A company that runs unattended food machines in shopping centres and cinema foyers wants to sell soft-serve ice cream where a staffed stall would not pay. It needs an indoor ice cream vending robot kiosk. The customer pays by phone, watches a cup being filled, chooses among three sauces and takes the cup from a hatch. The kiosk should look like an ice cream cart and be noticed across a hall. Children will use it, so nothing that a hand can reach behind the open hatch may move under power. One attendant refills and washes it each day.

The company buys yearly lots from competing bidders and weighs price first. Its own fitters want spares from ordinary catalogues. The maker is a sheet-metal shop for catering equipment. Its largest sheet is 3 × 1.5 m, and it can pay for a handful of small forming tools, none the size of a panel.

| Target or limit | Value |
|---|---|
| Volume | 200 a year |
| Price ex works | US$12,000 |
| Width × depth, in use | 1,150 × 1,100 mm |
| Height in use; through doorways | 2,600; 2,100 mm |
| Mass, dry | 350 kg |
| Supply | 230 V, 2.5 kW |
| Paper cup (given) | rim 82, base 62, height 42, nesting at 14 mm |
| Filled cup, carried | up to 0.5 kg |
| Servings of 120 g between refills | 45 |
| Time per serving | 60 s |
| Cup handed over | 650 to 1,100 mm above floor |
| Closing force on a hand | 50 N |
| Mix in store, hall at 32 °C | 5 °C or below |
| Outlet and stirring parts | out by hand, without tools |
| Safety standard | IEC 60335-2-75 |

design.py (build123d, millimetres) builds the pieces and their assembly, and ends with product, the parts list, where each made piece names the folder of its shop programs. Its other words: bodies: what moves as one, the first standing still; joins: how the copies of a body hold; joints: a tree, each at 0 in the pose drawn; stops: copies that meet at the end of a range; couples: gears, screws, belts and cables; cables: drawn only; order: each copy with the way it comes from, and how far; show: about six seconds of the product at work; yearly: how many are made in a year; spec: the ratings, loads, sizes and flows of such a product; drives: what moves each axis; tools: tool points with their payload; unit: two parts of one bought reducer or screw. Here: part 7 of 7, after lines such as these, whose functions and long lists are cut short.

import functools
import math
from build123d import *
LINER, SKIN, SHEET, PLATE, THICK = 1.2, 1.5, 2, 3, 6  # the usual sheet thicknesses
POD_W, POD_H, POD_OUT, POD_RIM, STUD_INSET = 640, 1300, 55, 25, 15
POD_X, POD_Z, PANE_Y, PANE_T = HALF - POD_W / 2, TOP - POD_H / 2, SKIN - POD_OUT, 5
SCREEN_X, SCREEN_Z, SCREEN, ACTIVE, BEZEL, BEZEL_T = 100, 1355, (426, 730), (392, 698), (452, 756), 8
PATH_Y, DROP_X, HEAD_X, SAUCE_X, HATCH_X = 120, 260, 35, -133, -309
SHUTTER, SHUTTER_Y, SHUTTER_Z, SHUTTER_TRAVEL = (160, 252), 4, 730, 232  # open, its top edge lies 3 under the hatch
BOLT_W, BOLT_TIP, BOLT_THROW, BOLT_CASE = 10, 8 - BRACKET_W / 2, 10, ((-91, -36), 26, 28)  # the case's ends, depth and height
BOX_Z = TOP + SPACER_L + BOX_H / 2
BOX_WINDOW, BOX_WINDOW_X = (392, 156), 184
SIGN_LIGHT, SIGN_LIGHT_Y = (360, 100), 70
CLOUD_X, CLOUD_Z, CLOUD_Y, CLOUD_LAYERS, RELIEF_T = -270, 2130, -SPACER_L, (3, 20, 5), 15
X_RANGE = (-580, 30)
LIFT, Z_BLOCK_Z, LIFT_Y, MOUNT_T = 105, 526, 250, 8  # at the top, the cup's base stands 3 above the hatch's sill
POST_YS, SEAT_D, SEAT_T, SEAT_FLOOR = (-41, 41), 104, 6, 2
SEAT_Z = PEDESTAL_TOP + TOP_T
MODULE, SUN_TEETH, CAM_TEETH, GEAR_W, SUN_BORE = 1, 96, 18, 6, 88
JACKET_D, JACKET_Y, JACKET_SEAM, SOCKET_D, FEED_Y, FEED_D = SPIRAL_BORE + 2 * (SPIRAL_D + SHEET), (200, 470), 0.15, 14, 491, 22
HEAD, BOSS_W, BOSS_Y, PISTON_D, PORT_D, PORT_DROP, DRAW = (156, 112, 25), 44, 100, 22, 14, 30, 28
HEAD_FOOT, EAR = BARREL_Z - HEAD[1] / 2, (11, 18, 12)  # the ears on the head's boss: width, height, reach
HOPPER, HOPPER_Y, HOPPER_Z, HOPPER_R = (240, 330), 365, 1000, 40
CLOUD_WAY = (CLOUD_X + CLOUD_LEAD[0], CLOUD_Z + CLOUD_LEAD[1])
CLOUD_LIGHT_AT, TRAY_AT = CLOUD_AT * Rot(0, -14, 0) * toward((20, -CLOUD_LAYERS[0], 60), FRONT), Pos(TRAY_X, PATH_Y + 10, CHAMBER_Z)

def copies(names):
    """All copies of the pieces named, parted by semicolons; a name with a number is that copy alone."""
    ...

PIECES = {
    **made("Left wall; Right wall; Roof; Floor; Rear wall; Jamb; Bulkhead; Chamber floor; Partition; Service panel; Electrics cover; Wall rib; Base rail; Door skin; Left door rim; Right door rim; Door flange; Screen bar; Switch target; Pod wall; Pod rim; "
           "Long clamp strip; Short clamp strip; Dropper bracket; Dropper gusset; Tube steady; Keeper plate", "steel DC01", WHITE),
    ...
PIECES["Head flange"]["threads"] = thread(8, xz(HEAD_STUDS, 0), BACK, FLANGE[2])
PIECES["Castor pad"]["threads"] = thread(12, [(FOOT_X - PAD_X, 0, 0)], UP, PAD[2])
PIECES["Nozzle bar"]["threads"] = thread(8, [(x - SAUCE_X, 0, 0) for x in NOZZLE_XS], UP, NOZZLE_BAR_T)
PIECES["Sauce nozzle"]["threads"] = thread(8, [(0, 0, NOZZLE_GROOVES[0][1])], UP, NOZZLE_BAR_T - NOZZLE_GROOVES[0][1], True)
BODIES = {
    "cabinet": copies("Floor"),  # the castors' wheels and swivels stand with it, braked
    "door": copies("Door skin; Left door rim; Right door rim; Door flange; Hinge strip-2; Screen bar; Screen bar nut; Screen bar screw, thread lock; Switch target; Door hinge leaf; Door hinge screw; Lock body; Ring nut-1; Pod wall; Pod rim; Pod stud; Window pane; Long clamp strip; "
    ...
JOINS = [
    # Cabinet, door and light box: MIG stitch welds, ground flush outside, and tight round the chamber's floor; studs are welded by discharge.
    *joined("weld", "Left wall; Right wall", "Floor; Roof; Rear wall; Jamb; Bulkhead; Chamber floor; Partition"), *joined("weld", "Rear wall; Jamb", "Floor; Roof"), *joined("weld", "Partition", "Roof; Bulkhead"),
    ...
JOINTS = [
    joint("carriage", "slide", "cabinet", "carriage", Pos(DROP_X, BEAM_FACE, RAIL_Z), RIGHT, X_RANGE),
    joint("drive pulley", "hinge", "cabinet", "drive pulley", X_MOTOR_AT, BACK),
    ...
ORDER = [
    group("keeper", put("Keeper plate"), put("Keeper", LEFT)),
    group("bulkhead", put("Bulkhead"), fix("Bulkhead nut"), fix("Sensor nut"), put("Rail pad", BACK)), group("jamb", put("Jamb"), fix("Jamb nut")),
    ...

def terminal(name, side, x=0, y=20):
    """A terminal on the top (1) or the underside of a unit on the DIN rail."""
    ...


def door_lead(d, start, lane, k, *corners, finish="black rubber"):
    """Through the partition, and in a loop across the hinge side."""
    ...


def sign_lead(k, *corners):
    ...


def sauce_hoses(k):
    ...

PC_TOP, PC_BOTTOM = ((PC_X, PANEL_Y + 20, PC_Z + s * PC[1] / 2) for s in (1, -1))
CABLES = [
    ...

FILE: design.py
    door_lead(4, terminal("Fuse block", -1, 8, 50), 20, 4, (-130, 20, 1150), (-130, -30, 1150), (POD_X - POD_W / 2 + SKIN + 6, -30, 1150)),
    door_lead(5, terminal("Fuse block", -1, 16, 50), 21, 5, (SCREEN_X - 40, 10, 1165), (SCREEN_X - 40, 10, SCREEN_Z - 150)),
    door_lead(7, PC_BOTTOM, 23, 6, (SCREEN_X + 40, 10, 1135), (SCREEN_X + 40, 10, SCREEN_Z - 150)),  # HDMI and USB
    sign_lead(0, (-60, SIGN_LIGHT_Y - 2, BOX_Z), (BOX_WINDOW_X - SIGN_LIGHT[0] / 2, SIGN_LIGHT_Y - 2, BOX_Z)),
    sign_lead(1, (CLOUD_WAY[0], 100, CLOUD_WAY[1]), (CLOUD_WAY[0], CLOUD_Y - 17, CLOUD_WAY[1]), (CLOUD_LIGHT_AT * Pos(170, -SIGN_LIGHT[1] / 2, 3)).position),
    *[hose for k in range(3) for hose in sauce_hoses(k)],
]

STATION = {name: x - DROP_X for name, x in (("head", HEAD_X), ("sauce", SAUCE_X), ("hatch", HATCH_X))}

product = {
    "name": "Soft-serve ice cream vending robot kiosk",
    "yearly": 200,
    "pieces": PIECES,
    "bodies": BODIES,
    "joins": JOINS,
    "joints": JOINTS,
    "stops": [{"joint": name, "at": end, "between": copies(pair)} for name, end, pair in (
        ("carriage", X_RANGE[0], "Carriage block; Buffer-1"), ("carriage", X_RANGE[1], "Carriage block; Buffer-2"), ("lift", 0, "Lift block; Buffer-3"), ("lift", LIFT, "Lift block; Buffer-4"),
        ("shutter", 0, "Shutter; Shutter stop-2"), ("shutter", SHUTTER_TRAVEL, "Shutter; Shutter stop-1"), ("draw", DRAW, "Push rod; Push rod case"),
        ("bolt", 0, "Shutter bolt; Shutter lock"), ("bolt", BOLT_THROW, "Shutter bolt; Shutter lock"), ("door", 0, "Door flange; Door gasket"), ("door", 180, "Door hinge leaf-1; Cabinet hinge leaf-1"), ("lock", 0, "Lock hook; Keeper"))],
    "couples": [
        {"follows": "drive pulley", "drive": "carriage", "ratio": 360 / 40, "between": ["Drive pulley-1", "Belt jaw-1"], "belt": "Toothed belt-1"},
        {"follows": "idler", "drive": "drive pulley", "between": ["Idler pulley-1", "Drive pulley-1"], "belt": "Toothed belt-1"},
        {"follows": "lift screw", "drive": "lift", "ratio": -360 / 2, "between": ["Lift lead screw-1", "Lift lead nut-1"], "unit": True},
        {"follows": "shutter screw", "drive": "shutter", "ratio": 360 / 8, "between": ["Shutter lead screw-1", "Shutter lead nut-1"], "unit": True},
        {"follows": "ring gear", "drive": "cup release", "ratio": -CAM_TEETH / SUN_TEETH, "between": ["Ring gear-1", "Cup cam-1"]},
        *[{"follows": f"cam {k}", "drive": "ring gear", "ratio": -SUN_TEETH / CAM_TEETH, "between": [f"Cup cam-{k}", "Ring gear-1"]} for k in range(2, 7)],
        {"follows": "beater rotor", "drive": "beater", "between": ["Motor sheave-1", "Beater sheave-1"], "belt": "V-belt-1"},
    ],

    "drives": [
        {"joint": "carriage", "by": ["Carriage motor-1", "Carriage rotor-1"], "rated": 45, "peak": 70, "speed": 250},
        {"joint": "lift", "by": ["Lift motor-1", "Lift lead screw-1"], "rated": 50, "peak": 120, "speed": 30},
        {"joint": "cup release", "by": ["Dropper motor-1", "Dropper shaft-1"], "rated": 0.6, "peak": 1.2, "speed": 270},
        {"joint": "draw", "by": ["Push rod case-1", "Push rod-1"], "rated": 400, "peak": 500, "speed": 15, "brake": True},
        {"joint": "bolt", "by": ["Shutter lock-1", "Shutter bolt-1"], "rated": 6, "peak": 10, "speed": 100},
        {"joint": "shutter", "by": ["Shutter motor-1", "Shutter lead screw-1"], "rated": 20, "peak": 29, "speed": 80},
        {"joint": "beater", "by": ["Beater motor-1", "Beater motor rotor-1"], "rated": 30, "peak": 60, "speed": 1330},
        {"joint": "agitator", "by": ["Agitator motor-1", "Agitator shaft-1"], "rated": 1, "peak": 2, "speed": 180},
        {"joint": "fan", "by": ["Fan frame-1", "Fan rotor-1"], "rated": 0.15, "peak": 0.25, "speed": 7800},
    ],
    "tools": [{"on": "Cup seat-1", "at": (DROP_X, PATH_Y, SEAT_Z + SEAT_FLOOR), "payload_kg": 0.5}],
    "cables": CABLES,
    "order": ORDER,
    "show": [
        {"move": {"lift": 60}, "seconds": 0.5},
        {"move": {"cup release": 360}, "seconds": 0.8},
        {"move": {"lift": 0}, "seconds": 0.5},
        {"move": {"carriage": STATION["head"]}, "seconds": 0.8},
        {"move": {"lift": 45}, "seconds": 0.4},
        {"move": {"draw": DRAW, "beater": 360, "agitator": 90, "fan": 720}, "seconds": 0.5},
        {"move": {"lift": 0, "beater": 1080, "agitator": 360, "fan": 2160}, "seconds": 1},
        {"move": {"draw": 0}, "seconds": 0.4},
        {"move": {"carriage": STATION["sauce"]}, "seconds": 0.7},
        {"move": {"carriage": STATION["hatch"]}, "seconds": 0.7},
        {"move": {"lift": LIFT}, "seconds": 0.7},
        {"move": {"bolt": BOLT_THROW}, "seconds": 0.2},
        {"move": {"shutter": SHUTTER_TRAVEL}, "seconds": 0.9},
        {"light": True, "seconds": 0.5},
    ],
    "spec": {
        "grams": 315000,
        "volts": 230, "watts": 2500,
        "flows": [{"of": "ice cream mix", "bar": 0.1, "in": (HEAD_X, FEED_Y, HOPPER_Z + 160), "out": (HEAD_X, PATH_Y, HEAD_FOOT - 3), "open": {"draw": DRAW}, "shut": {"draw": 0}, "bore": 8}],
    },
}
